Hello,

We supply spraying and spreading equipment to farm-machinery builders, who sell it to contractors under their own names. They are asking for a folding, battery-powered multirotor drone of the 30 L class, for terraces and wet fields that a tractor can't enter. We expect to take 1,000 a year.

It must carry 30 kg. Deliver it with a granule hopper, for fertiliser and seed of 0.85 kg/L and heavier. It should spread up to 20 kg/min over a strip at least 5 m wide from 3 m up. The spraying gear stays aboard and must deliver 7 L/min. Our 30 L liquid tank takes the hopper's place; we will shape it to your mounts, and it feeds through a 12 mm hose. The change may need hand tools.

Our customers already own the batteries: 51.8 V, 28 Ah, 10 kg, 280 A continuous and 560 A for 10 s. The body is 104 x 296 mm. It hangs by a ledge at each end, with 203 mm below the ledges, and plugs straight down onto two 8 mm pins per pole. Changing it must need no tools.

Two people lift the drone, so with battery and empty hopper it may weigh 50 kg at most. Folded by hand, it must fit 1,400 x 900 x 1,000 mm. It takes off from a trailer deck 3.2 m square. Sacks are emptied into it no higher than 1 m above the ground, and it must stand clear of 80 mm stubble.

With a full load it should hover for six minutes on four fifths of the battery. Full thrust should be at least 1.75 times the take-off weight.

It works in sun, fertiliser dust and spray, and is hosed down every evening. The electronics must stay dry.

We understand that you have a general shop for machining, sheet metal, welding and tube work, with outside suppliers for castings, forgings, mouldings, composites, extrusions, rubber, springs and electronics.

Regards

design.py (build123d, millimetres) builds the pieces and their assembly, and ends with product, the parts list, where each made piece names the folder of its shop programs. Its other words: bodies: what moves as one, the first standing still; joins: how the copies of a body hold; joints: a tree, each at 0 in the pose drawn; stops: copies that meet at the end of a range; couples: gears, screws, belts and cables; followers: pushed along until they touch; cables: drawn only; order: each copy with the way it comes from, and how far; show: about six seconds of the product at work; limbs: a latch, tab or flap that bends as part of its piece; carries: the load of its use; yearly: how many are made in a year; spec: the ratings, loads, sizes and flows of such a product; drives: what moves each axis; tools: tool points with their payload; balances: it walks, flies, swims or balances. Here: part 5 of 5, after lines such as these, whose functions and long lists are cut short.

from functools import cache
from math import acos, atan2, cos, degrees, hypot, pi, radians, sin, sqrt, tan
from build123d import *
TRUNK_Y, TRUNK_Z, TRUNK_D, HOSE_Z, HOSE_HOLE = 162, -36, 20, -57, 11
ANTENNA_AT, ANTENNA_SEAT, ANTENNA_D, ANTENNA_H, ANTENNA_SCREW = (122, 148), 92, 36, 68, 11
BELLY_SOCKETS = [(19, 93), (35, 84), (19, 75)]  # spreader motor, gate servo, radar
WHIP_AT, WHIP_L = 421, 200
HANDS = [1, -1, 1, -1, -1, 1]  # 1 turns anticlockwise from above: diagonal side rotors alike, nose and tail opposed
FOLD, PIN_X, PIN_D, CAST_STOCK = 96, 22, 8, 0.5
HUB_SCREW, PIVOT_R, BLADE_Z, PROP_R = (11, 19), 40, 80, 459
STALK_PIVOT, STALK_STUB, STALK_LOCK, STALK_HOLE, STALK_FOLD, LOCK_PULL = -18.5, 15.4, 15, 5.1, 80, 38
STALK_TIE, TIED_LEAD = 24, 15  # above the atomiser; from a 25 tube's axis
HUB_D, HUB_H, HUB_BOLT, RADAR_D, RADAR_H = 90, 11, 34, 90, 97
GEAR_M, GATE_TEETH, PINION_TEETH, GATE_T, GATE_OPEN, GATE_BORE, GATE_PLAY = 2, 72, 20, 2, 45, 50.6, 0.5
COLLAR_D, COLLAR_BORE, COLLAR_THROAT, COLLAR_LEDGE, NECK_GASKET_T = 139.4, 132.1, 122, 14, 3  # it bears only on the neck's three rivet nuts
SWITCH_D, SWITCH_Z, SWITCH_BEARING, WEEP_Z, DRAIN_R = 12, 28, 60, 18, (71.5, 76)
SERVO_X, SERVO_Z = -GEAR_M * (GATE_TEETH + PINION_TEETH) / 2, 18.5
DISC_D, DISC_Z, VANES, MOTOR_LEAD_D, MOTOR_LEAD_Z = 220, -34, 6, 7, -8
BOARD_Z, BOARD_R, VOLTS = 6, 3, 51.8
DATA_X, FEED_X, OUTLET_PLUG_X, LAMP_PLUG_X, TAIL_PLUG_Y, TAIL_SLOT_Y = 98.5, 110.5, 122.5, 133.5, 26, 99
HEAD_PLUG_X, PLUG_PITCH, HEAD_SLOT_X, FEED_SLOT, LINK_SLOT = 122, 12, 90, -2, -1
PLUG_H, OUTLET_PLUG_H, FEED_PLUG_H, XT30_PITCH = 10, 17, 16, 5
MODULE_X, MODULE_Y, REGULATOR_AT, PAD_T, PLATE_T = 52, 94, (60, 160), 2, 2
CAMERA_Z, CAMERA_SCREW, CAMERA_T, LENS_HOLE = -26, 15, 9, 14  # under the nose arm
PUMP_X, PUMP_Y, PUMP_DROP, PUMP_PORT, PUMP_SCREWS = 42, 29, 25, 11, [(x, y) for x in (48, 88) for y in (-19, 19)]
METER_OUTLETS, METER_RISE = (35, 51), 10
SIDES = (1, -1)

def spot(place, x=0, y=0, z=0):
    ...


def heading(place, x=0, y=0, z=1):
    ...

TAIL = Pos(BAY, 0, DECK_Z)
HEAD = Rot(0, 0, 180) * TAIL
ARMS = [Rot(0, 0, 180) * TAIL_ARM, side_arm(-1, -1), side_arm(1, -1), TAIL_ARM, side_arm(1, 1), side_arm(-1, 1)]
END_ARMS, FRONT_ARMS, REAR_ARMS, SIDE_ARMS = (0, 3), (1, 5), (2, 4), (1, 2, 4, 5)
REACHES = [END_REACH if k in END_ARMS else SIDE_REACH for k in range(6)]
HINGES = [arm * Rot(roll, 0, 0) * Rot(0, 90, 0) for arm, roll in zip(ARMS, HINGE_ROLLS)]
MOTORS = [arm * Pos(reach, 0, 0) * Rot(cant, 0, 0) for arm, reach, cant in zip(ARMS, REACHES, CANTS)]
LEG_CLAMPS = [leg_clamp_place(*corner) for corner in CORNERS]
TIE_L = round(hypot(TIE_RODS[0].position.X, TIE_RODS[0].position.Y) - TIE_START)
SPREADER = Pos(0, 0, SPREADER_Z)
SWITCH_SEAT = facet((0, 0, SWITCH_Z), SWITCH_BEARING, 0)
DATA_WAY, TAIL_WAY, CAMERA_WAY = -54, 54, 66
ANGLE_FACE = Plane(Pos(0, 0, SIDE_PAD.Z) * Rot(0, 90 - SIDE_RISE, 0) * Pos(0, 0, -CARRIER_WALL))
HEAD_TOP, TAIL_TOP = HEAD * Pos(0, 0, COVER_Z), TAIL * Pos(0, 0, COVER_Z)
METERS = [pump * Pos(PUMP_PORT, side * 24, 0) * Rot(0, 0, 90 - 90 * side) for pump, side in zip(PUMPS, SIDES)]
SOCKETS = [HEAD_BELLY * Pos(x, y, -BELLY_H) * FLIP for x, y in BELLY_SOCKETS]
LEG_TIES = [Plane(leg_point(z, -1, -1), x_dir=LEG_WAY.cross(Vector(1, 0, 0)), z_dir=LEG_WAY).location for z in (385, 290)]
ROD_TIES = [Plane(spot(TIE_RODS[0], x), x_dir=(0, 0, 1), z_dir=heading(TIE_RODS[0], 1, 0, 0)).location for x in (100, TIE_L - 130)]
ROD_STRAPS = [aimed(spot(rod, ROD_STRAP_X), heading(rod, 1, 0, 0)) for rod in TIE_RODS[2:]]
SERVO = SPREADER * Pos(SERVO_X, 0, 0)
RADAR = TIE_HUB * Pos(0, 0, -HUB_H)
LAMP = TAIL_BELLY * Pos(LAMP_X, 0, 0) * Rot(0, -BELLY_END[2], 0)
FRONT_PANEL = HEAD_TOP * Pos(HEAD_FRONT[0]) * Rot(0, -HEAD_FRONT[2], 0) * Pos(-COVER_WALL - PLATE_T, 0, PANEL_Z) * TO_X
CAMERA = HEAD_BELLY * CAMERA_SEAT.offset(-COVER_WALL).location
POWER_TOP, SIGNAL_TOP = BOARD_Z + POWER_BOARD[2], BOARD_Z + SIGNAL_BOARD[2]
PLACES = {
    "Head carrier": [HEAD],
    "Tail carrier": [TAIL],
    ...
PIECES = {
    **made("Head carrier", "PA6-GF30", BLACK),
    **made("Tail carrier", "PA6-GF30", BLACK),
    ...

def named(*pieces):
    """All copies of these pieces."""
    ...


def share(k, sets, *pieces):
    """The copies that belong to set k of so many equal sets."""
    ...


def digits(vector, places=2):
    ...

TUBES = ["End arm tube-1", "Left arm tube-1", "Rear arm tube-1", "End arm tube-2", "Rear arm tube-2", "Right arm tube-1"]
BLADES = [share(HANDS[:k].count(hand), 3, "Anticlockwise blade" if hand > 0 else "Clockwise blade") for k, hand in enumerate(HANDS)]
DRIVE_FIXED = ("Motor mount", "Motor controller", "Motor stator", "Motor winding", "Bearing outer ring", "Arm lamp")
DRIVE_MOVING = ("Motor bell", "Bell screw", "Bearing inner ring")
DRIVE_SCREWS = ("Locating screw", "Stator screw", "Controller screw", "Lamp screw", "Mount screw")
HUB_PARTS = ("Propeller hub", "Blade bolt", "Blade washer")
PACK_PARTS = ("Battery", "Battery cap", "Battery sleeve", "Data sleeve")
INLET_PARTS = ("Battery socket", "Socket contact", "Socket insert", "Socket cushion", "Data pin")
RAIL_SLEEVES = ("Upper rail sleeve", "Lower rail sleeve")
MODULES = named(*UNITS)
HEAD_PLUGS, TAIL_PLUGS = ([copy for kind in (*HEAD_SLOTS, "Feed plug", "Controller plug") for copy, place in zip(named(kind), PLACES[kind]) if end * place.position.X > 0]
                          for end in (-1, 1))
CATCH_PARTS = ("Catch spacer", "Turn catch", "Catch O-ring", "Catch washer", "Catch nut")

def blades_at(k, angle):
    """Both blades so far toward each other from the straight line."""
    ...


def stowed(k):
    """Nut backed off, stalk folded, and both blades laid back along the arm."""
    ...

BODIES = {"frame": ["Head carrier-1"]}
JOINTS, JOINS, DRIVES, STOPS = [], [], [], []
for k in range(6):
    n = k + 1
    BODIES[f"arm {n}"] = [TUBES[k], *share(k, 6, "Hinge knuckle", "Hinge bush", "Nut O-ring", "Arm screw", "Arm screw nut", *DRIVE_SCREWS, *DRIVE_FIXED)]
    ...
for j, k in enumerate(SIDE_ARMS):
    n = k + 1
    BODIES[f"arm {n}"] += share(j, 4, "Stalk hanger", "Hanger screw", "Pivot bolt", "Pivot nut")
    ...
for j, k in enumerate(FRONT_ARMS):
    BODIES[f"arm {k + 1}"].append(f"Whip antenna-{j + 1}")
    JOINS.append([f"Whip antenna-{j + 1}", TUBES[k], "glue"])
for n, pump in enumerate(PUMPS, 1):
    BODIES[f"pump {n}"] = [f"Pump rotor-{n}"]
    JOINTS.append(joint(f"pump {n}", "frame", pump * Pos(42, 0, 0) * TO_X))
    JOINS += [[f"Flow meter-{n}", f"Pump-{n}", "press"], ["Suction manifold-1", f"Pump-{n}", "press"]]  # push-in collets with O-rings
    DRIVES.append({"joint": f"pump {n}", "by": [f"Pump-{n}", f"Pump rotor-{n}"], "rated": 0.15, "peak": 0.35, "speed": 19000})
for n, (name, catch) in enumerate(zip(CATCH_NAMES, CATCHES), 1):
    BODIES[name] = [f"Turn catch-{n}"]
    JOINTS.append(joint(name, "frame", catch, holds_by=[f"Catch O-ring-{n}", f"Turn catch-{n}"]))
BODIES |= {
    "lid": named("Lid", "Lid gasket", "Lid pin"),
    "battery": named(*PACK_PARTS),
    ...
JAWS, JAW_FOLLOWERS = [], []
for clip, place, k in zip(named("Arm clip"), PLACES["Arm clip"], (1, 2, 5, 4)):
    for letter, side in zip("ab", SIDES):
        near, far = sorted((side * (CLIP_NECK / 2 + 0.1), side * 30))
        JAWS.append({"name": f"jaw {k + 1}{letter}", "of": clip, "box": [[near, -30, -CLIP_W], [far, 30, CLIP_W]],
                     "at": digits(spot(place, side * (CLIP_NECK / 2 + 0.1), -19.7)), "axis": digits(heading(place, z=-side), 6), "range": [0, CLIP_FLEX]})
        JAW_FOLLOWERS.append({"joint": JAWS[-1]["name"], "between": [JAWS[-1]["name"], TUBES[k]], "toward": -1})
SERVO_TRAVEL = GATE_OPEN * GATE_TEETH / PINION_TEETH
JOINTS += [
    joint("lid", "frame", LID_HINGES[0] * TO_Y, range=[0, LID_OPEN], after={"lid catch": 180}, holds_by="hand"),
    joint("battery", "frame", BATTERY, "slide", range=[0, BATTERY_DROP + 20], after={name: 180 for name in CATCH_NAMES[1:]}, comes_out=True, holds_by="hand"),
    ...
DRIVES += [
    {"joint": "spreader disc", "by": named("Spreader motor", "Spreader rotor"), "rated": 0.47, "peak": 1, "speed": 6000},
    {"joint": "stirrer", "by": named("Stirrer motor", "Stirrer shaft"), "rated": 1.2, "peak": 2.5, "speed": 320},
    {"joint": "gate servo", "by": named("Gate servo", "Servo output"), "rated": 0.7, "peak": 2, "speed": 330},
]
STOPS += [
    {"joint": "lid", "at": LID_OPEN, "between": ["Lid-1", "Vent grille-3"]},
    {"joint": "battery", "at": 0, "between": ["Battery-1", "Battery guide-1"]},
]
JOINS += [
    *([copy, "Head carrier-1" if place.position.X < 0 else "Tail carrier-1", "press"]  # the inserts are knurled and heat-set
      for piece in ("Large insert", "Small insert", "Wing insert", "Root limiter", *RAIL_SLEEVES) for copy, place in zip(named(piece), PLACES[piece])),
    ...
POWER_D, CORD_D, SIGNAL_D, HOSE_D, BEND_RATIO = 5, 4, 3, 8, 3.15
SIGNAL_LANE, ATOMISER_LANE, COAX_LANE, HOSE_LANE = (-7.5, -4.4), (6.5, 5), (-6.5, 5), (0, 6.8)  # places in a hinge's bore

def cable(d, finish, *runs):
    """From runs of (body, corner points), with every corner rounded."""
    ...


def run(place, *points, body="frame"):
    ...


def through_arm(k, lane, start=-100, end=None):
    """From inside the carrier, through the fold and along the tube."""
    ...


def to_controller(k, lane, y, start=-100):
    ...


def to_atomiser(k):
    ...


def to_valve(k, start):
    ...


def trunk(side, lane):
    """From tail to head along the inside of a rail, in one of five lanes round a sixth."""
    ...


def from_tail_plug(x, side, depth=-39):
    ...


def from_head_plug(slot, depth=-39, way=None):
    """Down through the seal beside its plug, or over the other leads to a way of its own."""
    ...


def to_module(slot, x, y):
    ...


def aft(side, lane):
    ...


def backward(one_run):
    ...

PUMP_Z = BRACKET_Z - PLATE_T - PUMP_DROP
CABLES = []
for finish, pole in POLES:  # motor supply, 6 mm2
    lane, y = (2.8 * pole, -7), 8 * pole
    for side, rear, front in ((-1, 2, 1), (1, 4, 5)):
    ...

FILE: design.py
for side, rear, front in ((-1, 2, 1), (1, 4, 5)):
    near = -side  # the same side, as the head sees it
    meter = METERS[SIDES.index(near)]
    outlets = [spot(HEAD.inverse() * meter, 0, y, METER_RISE) for y in METER_OUTLETS]
    CABLES += [
        # throttle signals
        cable(SIGNAL_D, "grey rubber", from_head_plug(4 * near, -44), run(HEAD, (62, near * 56, -44)), *aft(side, 0), run(TAIL, (52, side * 84, -46)),
              *to_controller(rear, SIGNAL_LANE, 0, -130)),
        cable(SIGNAL_D, "grey rubber", from_head_plug(7 * near), *to_controller(front, SIGNAL_LANE, 0)),
        # atomisers: plus, minus and signal
        cable(CORD_D, "black rubber", from_tail_plug(OUTLET_PLUG_X, side), *to_atomiser(rear)),
        cable(CORD_D, "black rubber", from_head_plug(8 * near), *to_atomiser(front)),
        # pump and flow meter
        cable(CORD_D, "black rubber", from_head_plug(5 * near, -40), run(HEAD, (87, near * 82, -54), (87, near * 82, -78), (112, near * 80, PUMP_Z), (112, near * (PUMP_Y + 22), PUMP_Z))),
        cable(SIGNAL_D, "grey rubber", from_head_plug(6 * near, PUMP_Z), run(HEAD, (PUMP_X + PUMP_PORT + 13, near * 6 * PLUG_PITCH, PUMP_Z))),
        # hoses from the flow meter to the front and rear drip valves
        cable(HOSE_D, "#c9c9cf plastic", run(HEAD, outlets[0], (outlets[0].X, outlets[0].Y, -46)), *to_valve(front, -127)),
        cable(HOSE_D, "#c9c9cf plastic", run(HEAD, outlets[1], (outlets[1].X, outlets[1].Y, HOSE_Z), (24, near * TRUNK_Y, HOSE_Z)),
              run(TAIL, (30, side * TRUNK_Y, HOSE_Z), (44, side * 70, -50)), *to_valve(rear, -156)),
        # antenna leads
        cable(SIGNAL_D, "black rubber", run(HEAD, (MODULE_X + 21, 84 + 6 * near, 12), (HEAD_SLOT_X, 84 + 6 * near, 12), (HEAD_SLOT_X, 84 + 6 * near, -46)),
              *through_arm(front, COAX_LANE, -104, WHIP_AT - 70), run(ARMS[front], (WHIP_AT, 0, 0), (WHIP_AT, 0, -18), body=f"arm {front + 1}")),
        cable(SIGNAL_D, "black rubber", run(HEAD_TOP, (ANTENNA_AT[0], near * ANTENNA_AT[1], ANTENNA_SEAT - 8), (ANTENNA_AT[0], near * ANTENNA_AT[1], 50),
                                            (66, near * 66, 50), (66, near * 45, 40), (66, near * 32, 40))),
    ]
for slot, depth, socket, (x, y) in zip((3, 2, 1), (-54, -57, -50), SOCKETS, BELLY_SOCKETS):  # to the belly's sockets
    CABLES.append(cable(CORD_D, "black rubber", from_head_plug(slot, depth), run(HEAD, (x, y, depth)), run(socket, (0, 0, -15))))
FROM_PLUGS = [run(socket, (0, 0, 39.5), (0, 0, 60)) for socket in SOCKETS]
CABLES += [
    # nose and tail throttle signals, tail lamp
    cable(SIGNAL_D, "grey rubber", from_head_plug(0, -48), *to_controller(0, SIGNAL_LANE, 0)),
    cable(SIGNAL_D, "grey rubber", from_head_plug(9, -30, TAIL_WAY), run(HEAD, (60, 62, -30)), *aft(-1, 5), run(TAIL, (60, -20, -48)), *to_controller(3, SIGNAL_LANE, 0, -124)),
    cable(SIGNAL_D, "grey rubber", from_tail_plug(LAMP_PLUG_X, -1, -88), run(LAMP, (-44, 0, -12), (-11, 0, -12))),
    # four-core extension for the lamp and the rear atomisers' signal; the battery's data pair
    cable(CORD_D, "grey rubber", from_tail_plug(LAMP_PLUG_X, 1, -52), run(TAIL, (56, 104, -50)), *trunk(1, 4), run(HEAD, (60, -48, -46)), backward(from_head_plug(-3, -46))),
    cable(SIGNAL_D, "grey rubber", run(TAIL, (88, 0, 21), (DATA_X, 0, 21), (DATA_X, TAIL_SLOT_Y, 21), (DATA_X, TAIL_SLOT_Y, -44), (54, 102, -44)), *trunk(1, 5),
          run(HEAD, (60, -62, -30)), backward(from_head_plug(-9, -30, DATA_WAY))),
    # 52 V feed to the head, 2 x 1 mm2
    cable(POWER_D, "orange rubber", run(TAIL, (FEED_X, 0, POWER_TOP + FEED_PLUG_H), (FEED_X, 0, 40), (FEED_X, TAIL_SLOT_Y, 40),
                                        (FEED_X, TAIL_SLOT_Y, -29), (50, 96, -29)), *trunk(1, 3),
          run(HEAD, (52, FEED_SLOT * PLUG_PITCH, -40)), backward(from_head_plug(FEED_SLOT, -40))),
    # signal board to flight controller, power module and payload regulator
    cable(CORD_D, "grey rubber", from_head_plug(LINK_SLOT, 6), run(HEAD, (MODULE_X + 23, LINK_SLOT * PLUG_PITCH, 6))),
    cable(CORD_D, "orange rubber", to_module(-10, MODULE_X, -MODULE_Y)),
    cable(CORD_D, "orange rubber", to_module(10, *REGULATOR_AT)),
    # flight controller to power module, radio and satellite receiver; camera to radio
    *(cable(SIGNAL_D, "grey rubber", run(HEAD, (38, side * 36, 10), (38, side * (MODULE_Y - 27.5) - 0.5, 10))) for side in SIDES),
    cable(CORD_D, "grey rubber", run(HEAD, (MODULE_X - 23, 0, 12), (15, 0, 12), (15, 0, 41), (MODULE_X - 23, 0, 41))),
    cable(SIGNAL_D, "black rubber", run(CAMERA, (0, 0, -CAMERA_T), (0, 0, -90)),
          run(HEAD, (69, 0, -60), (HEAD_SLOT_X, CAMERA_WAY, -60), (HEAD_SLOT_X, CAMERA_WAY, 14), (MODULE_X + 21, 72, 14))),
    # from the belly's plugs: disc and stirrer motors, gate servo and empty switch, and radar along the front left leg and tie rod
    *(cable(SIGNAL_D, "black rubber", FROM_PLUGS[0], run(SPREADER, (-216, y - 70, 110), (-140, y - 10, 30), (-150, y, MOTOR_LEAD_Z), (-19.8, y, MOTOR_LEAD_Z),
                                                         (-19.8, y, z), (-9, y, z))) for y, z in ((-1.8, 64), (1.8, 65))),
    cable(SIGNAL_D, "black rubber", FROM_PLUGS[1], run(SPREADER, (-222, -70, 110), (-140, 40, 40), (-30, 100, SWITCH_Z)),
          run(SPREADER * SWITCH_SEAT.location, (0, 0, COLLAR_D / 2 + 34), (0, 0, COLLAR_D / 2 + 8))),
    cable(CORD_D, "black rubber", FROM_PLUGS[1], run(SPREADER, (-222, -73, 110)), run(SERVO, (0, -56, SERVO_Z + 22), (0, -30.3, SERVO_Z + 22))),
    cable(CORD_D, "black rubber", FROM_PLUGS[2], run(LEG_TIES[0], (TIED_LEAD, 0, 30)), run(LEG_TIES[1], (TIED_LEAD, 0, -25)), run(ROD_TIES[0], (10.5, 0, -25)), run(ROD_TIES[1], (10.5, 0, 20)),
          run(RADAR, (-84, -30, 20), (-70, -12, -10), (-RADAR_D / 2 - 6, -12, -10))),
]


# ---------------------------------------------------------------- order of assembly

UP, DOWN = Vector(0, 0, 1), Vector(0, 0, -1)


def put(what, way, travel):
    return {"put": what, "from": digits(way, 6), "travel": travel}


def lead_in(what, *moves):
    return {"put": what, "path": [digits(move, 4) for move in moves]}


def fit(what, travel, then=None):
    """Each copy comes along its own z axis; those that point the same way share a step."""
    ways = {}
    for copy in what:
        piece, _, n = copy.rpartition("-")
        ways.setdefault(tuple(digits(heading(PLACES[piece][int(n) - 1]), 6)), []).append(copy)
    return [lead_in(batch, Vector(way) * travel, then) if then else put(batch, Vector(way) * (1 if travel > 0 else -1), abs(travel)) for way, batch in ways.items()]


def group(name, first, *steps):
    return {"group": name, "steps": [{"put": first}, *steps]}


def side_steps(j):
    """One side's skid and clip post, each built aside."""
    outward, legs = (0, (-1, 1)[j], 0), (2 * j + 1, 2 * j + 2)
    steps = [{"put": share(j, 2, "Leg clamp"), "along": f"Skid-{j + 1}"}]
    for n, hand in zip(legs, "AB"):
        steps += [*fit([f"Leg socket {hand}-{j + 1}"], 80), *fit([f"Leg bolt-{n}"], 50), *fit([f"Leg nut-{n}"], 20), *fit([f"Leg bung-{n}"], 30)]
    return [group(f"skid {j + 1}", [f"Skid-{j + 1}"], *steps), put([f"@skid {j + 1}"], outward, 120),
            group(f"post {j + 1}", [f"Clip post-{j + 1}"], put(share(j, 2, "Arm clip"), outward, 40), *fit(share(j, 2, "Clip screw"), 70), *fit(share(j, 2, "Clip nut"), 90)),
            put([f"@post {j + 1}"], outward, 120)]


def root_steps(k):
    n = k + 1
    return [group(f"root {n}", [f"Hinge root-{n}"], *fit([f"Root dowel-{n}"], -15)), put([f"@root {n}"], heading(HINGES[k]), 80)]


def arm_steps(k):
    n, along = k + 1, heading(HINGES[k])
    steps = [*fit(share(k, 6, "Hinge bush"), 15), put([f"Nut O-ring-{n}"], along, 20), put([TUBES[k]], along, 70), *fit([f"Arm screw-{n}"], 70),
             *fit([f"Arm screw nut-{n}"], 25), put([f"Fold nut-{n}"], along, REACHES[k]), put(share(k, 6, *DRIVE_FIXED, *DRIVE_MOVING), along, 90),
             *fit(share(k, 6, *DRIVE_SCREWS), 50)]
    if k in FRONT_ARMS:
        steps += fit([f"Whip antenna-{FRONT_ARMS.index(k) + 1}"], -20)
    return [group(f"arm {n}", [f"Hinge knuckle-{n}"], *steps), put([f"@arm {n}"], along, 90), *fit([f"Hinge pin-{n}"], -80), *fit([f"Pin screw-{n}"], 25)]


def stalk_steps(j, k):
    down = heading(MOTORS[k], 0, 0, -1)
    return [put([f"Stalk hanger-{j + 1}"], down, 40), *fit(share(j, 4, "Hanger screw"), 50), put([f"Stalk-{j + 1}"], down, 40),
            *fit(share(j, 4, "Pivot bolt"), 50), *fit(share(j, 4, "Pivot nut"), 20), *fit(share(j, 4, "Lock pin"), 50),
            put(share(j, 4, "Atomiser", "Atomiser disc", "Drip valve"), down, 90), *fit(share(j, 4, "Stalk bolt"), 50), *fit(share(j, 4, "Stalk nut"), 20)]


ORDER = [
    {"put": ["Side rail-1"]},
    put(share(0, 2, "Rail strap"), (-1, 0, 0), 280),
    put(named("Head carrier", "Tail carrier"), (0, 1, 0), 60),
    group("rail 2", ["Side rail-2"], put(share(1, 2, "Rail strap"), (-1, 0, 0), 280)),
    put(["@rail 2"], (0, 1, 0), 60),
    *fit(named(*RAIL_SLEEVES), 30, DOWN * 80), *fit(named("Root limiter"), 70),
    *side_steps(0), *side_steps(1),
    *fit(named("Rail bolt", "Long rail bolt"), 60), *fit(named("Rail washer"), 20, DOWN * 80), *fit(named("Rail nut"), 20, DOWN * 80),
    *fit(named("Large insert", "Small insert", "Wing insert"), 45),
    *fit(named("Backing ring"), -2, DOWN * 90), *(put([angle], heading(place * ANGLE_FACE.location, 1, 0, 0), 90) for angle, place in zip(named("Backing angle"), PLACES["Backing angle"])),
    *fit(named("Cable liner"), -24, DOWN * 90), *(step for k in range(6) for step in root_steps(k)), *fit(named("Root screw"), 150),
    put(named("Cross brace"), DOWN, 40), *fit(named("Brace screw"), 40), *fit(named("Trunk bush", "Hose bush"), -20),
    *(put(share(j, 2, "Trunk clip"), (0, side, 0), 30) for j, side in enumerate(SIDES)),
    *(step for k in range(6) for step in arm_steps(k)),
    *(put([rod], heading(clamp), 30) for rod, clamp in zip(named("Tie rod")[:2], LEG_CLAMPS)),
    *(step for n in (3, 4) for step in (group(f"rod {n}", [f"Tie rod-{n}"], put([f"Rod strap-{n - 2}"], heading(ROD_STRAPS[n - 3]), TIE_L)),
                                        put([f"@rod {n}"], heading(LEG_CLAMPS[n - 1]), 30))),
    *fit(named("Tie bolt"), 35), *fit(named("Tie nut"), 25),
    put(["Tie hub shell-1"], UP, 40), put(["Tie hub shell-2"], DOWN, 40), put(named("Radar"), DOWN, 40), *fit(named("Radar screw"), 40),
    *fit(named("Battery guide"), 40), *fit(named("Guide bolt"), 80), *fit(named("Guide nut"), 30),
    *(lead_in([f"Catch screw-{n}"], DOWN * 42, (0, -side * 60, 0)) for n, side in ((2, -1), (3, 1))),
    put(named("Hopper seat", "Hopper spacer", "Head gasket", "Tail gasket", "Head lead seal"), UP, 60), put(named("Left lead seal", "Right lead seal"), UP, 60),
    {"put": named("Leg tie", "Rod tie"), "in_place": "tied"},
    # tail electronics
    group("power board", named("Power board"), put([*TAIL_PLUGS, *named("Motor terminal", *INLET_PARTS)], UP, 30)),
    put(["@power board"], UP, 60), *fit(named("Socket screw"), 50), put(named("Socket seal"), UP, 40),
    *fit(named("Motor lug"), 30), *fit(named("Terminal screw"), 30),
    # head electronics
    group("signal board", named("Signal board"), put(HEAD_PLUGS, UP, 30)),
    put(["@signal board"], UP, 60), *fit(named("Board washer"), 50), *fit(named("Board screw"), 50),
    put(named("Module pad")[:4], UP, 60), put(MODULES[:4], UP, 60), put(named("Receiver plate"), UP, 40), *fit(named("Plate screw"), 30),
    put(["Module pad-5"], UP, 30), put(MODULES[4:], UP, 30),
    # pumps
    group("pumps", named("Pump bracket"), *(put(share(j, 2, "Pump", "Pump rotor"), DOWN, 30) for j in range(2)), *fit(named("Pump screw"), 25),
          put(named("Suction manifold"), (1, 0, 0), 50), put(["Flow meter-1"], (0, -1, 0), 40), put(["Flow meter-2"], (0, 1, 0), 40)),
    put(["@pumps"], DOWN, 60), *fit(named("Bracket screw"), 70),
    # covers
    group("head cover", named("Head cover"), lead_in(named("Front panel"), heading(FRONT_PANEL) * -15, DOWN * 50),
          *fit(share(0, 2, "Vent grille"), 40), *fit(share(0, 2, "Vent membrane"), -80),
          *fit(named("Positioning antenna"), 30), *fit(named("Antenna screw"), 110)),
    group("tail cover", named("Tail cover"), *fit(share(1, 2, "Vent grille"), 40), *fit(share(1, 2, "Vent membrane"), -80)),
    group("head belly", named("Head belly cover"), *fit(named("Spreader socket", "Servo socket", "Radar socket"), 25), *fit(named("Belly socket nut"), 60),
          *fit(named("Camera"), -12, UP * 60), *fit(named("Camera screw"), 20)),
    group("tail belly", named("Tail belly cover"), *fit(named("Tail lamp"), 40)),
    put(["@head belly"], DOWN, 80), put(["@tail belly"], DOWN, 80), *fit(named("Belly screw"), 70),
    # the bellies' leads are pushed up through the deck seals and plugged in before the top covers close
    put(["@head cover"], UP, 90), put(["@tail cover"], UP, 90), *fit(named("Cover screw"), 180),
    # hopper with its spreader, lowered between the rails as one
    group("lid", named("Lid"), put(named("Lid gasket"), DOWN, 30)),
    group("collar", named("Spreader collar"), *fit(named("Collar insert"), 20), *fit(named("Neck gasket"), 40), *fit(named("Empty switch"), 20),
          put(named("Gate servo", "Servo output"), UP, 50), *fit(named("Servo screw"), 50),
          put(named("Gate pinion"), DOWN, 30), *fit(named("Pinion washer"), 30), *fit(named("Pinion screw"), 30)),
    group("disc drive", named("Motor plate"), put(named("Spreader motor", "Spreader rotor"), UP, 40), *fit(share(1, 2, "Gear motor screw"), 30)),
    group("spreader", named("Spreader base"), put(named("Stirrer motor", "Stirrer shaft"), DOWN, 180), *fit(share(0, 2, "Gear motor screw"), 25),
          *fit(named("Stirrer seal"), 25), put(["@disc drive"], DOWN, 120), *fit(named("Motor plate screw"), 40),
          put(named("Spreader gate"), UP, 160), put(named("Stirrer"), UP, 140), *fit(named("Stirrer washer"), 15), *fit(named("Stirrer screw"), 20)),
    group("hopper", named("Hopper"), *fit(named("Hopper nut", "Collar nut"), 25), put(named("Lid hinge"), (1, 0, 0), 30), *fit(named("Leaf screw"), 30),
          *fit(named("Leaf washer"), 50, UP * 90), *fit(named("Leaf nut"), 50, UP * 90),
          lead_in(["Catch screw-1"], DOWN * 35, (80, 0, 0), UP * 75), put(["@collar"], DOWN, 50), *fit(named("Collar bolt"), 25),
          put(["@spreader"], DOWN, 170), *fit(named("Base screw"), 50), put(named("Spreader disc"), DOWN, 40), *fit(named("Disc screw"), 25)),
    put(["@hopper"], UP, 480), *fit(named("Hopper washer"), 20), *fit(named("Hopper bolt"), 90),
    put(["@lid"], UP, 40), *fit(named("Lid pin"), 140), *(step for piece in CATCH_PARTS for step in fit(named(piece)[:1], 40)),
    *fit(named("Spreader plug", "Servo plug", "Radar plug"), 20),
    # stalks, propellers, battery
    *(step for j, k in enumerate(SIDE_ARMS) for step in stalk_steps(j, k)),
    {"put": named("Stalk tie"), "in_place": "tied"},
    *(put([*share(k, 6, *HUB_PARTS), *BLADES[k]], heading(MOTORS[k]), 50) for k in range(6)),
    *fit(named("Hub screw"), 40),
    put(named(*PACK_PARTS), UP, 420),
    *(step for piece in CATCH_PARTS for step in fit(named(piece)[1:], 70)),
]

SPIN = {**{f"rotor {k + 1}": 2160 * hand for k, hand in enumerate(HANDS)}, **{f"atomiser {k + 1}": 3600 for k in SIDE_ARMS}, "pump 1": 1800, "pump 2": 1800, "spreader disc": -1440, "stirrer": 360}

product = {
    "name": "Folding six-rotor spraying and spreading drone, 30 L class",
    "yearly": 1000,
    "pieces": PIECES,
    "bodies": BODIES,
    "joins": JOINS,
    "joints": JOINTS,
    "stops": STOPS,
    "limbs": JAWS,
    "followers": JAW_FOLLOWERS,
    "couples": [
        {"follows": "gate", "drive": "gate servo", "ratio": PINION_TEETH / GATE_TEETH, "between": named("Spreader gate", "Gate pinion")},
    ],
    "drives": DRIVES,
    "tools": [{"on": "Hopper-1", "at": [-55, 0, 610], "payload_kg": 30}],
    "balances": True,
    # Rails; every 52 V fuse breaks 1500 A
    #   52 V main: battery (own switch, BMS and fuse) > socket > power board; 180 A in loaded hover, 520 A for seconds at full throttle.
    #   52 V head feed: power board, 10 A fuse > XT30 > right trunk > signal board; 7 A.
    #   Flight supply, 5 V 3 A and 12 V 1 A: power module, 3.15 A fuse; by its own lead to the flight controller, and on no board.
    #   Payload supply, 5 V 8 A and 12 V 2 A: payload regulator, 3.15 A fuse; over the signal board, with a fuse for each outlet.
    # Loads; 52 V is only on Micro-Fit plugs, logic only on XA plugs, and plugs that are alike have their supply on the same pins
    #   Rotors 1 to 6: 150 A controller on each mount; a red and a black 6 mm2 lead each, with lugs on 120 A terminals; 30 A in hover, 39 A rated, 87 A peak.
    #     Throttle: a lead and a latched plug each, from the signal board. No brakes, no encoders.
    #   Atomisers: own controllers, 1.2 A, 3.15 A fuse each; front pair from the signal board, rear pair from the power board (signal by the extension).
    #   Pumps: own controllers, 1.2 A, 3.15 A fuse each, signal board. Disc and stirrer motors: own controllers on one outlet, 1.5 A, 3.15 A fuse.
    #   Payload 5 V: gate servo with empty switch (3 A fuse), each flow meter and the tail lamp (0.5 A). Payload 12 V: radar (1.5 A), on CAN 1.
    #     Spreader motors, gate servo and radar plug into three differently coded sockets in the head's belly.
    #     The liquid tank's level switch takes the servo's socket and the empty switch's input.
    #   Flight supply: flight controller, satellite receiver, radio; the camera hangs on the radio's limited 12 V output.
    #   Battery: its BMS reports current, charge, cell voltages and temperature on CAN 2, by the socket's data pins and the signal board.
    # Leads and hoses are drawn taut, and are cut with 50 of slack at each fold and stalk and 150 at the head's covers
    # There is no stop button: disarming stops the drives, and the battery's switch cuts every rail.
    "cables": CABLES,
    "order": ORDER,
    "show": [
        {"move": {"gate servo": SERVO_TRAVEL, **{name: value for k in range(6) for name, value in blades_at(k, 0).items()}}, "seconds": 0.5},
        {"move": SPIN, "seconds": 3, "steady": True},
        {"move": {"gate servo": 0, "lid catch": 180, **{f"lock pin {k + 1}": LOCK_PULL for k in SIDE_ARMS}}, "seconds": 0.4},
        {"move": {"lid": 120, **{name: value + SPIN.get(name, 0) for k in range(6) for name, value in stowed(k).items()}}, "seconds": 1},
        {"move": {**{f"lock pin {k + 1}": 0 for k in SIDE_ARMS}, **{f"arm {k + 1}": FOLD for k in END_ARMS + REAR_ARMS}}, "seconds": 1},
        {"move": {"lid": 0, **{f"arm {k + 1}": FOLD for k in FRONT_ARMS}}, "seconds": 1},
    ],
    "carries": [{"on": ["Hopper-1"], "newtons": 295}],
    "spec": {"grams": 36200, "volts": VOLTS,
             "loads": [{"on": f"Propeller hub-{k + 1}", "newtons": 230, "way": digits(heading(MOTORS[k]), 3), "at": digits(spot(MOTORS[k], 0, 0, BLADE_Z))} for k in (0, 1, 2)]},  # full thrust
}
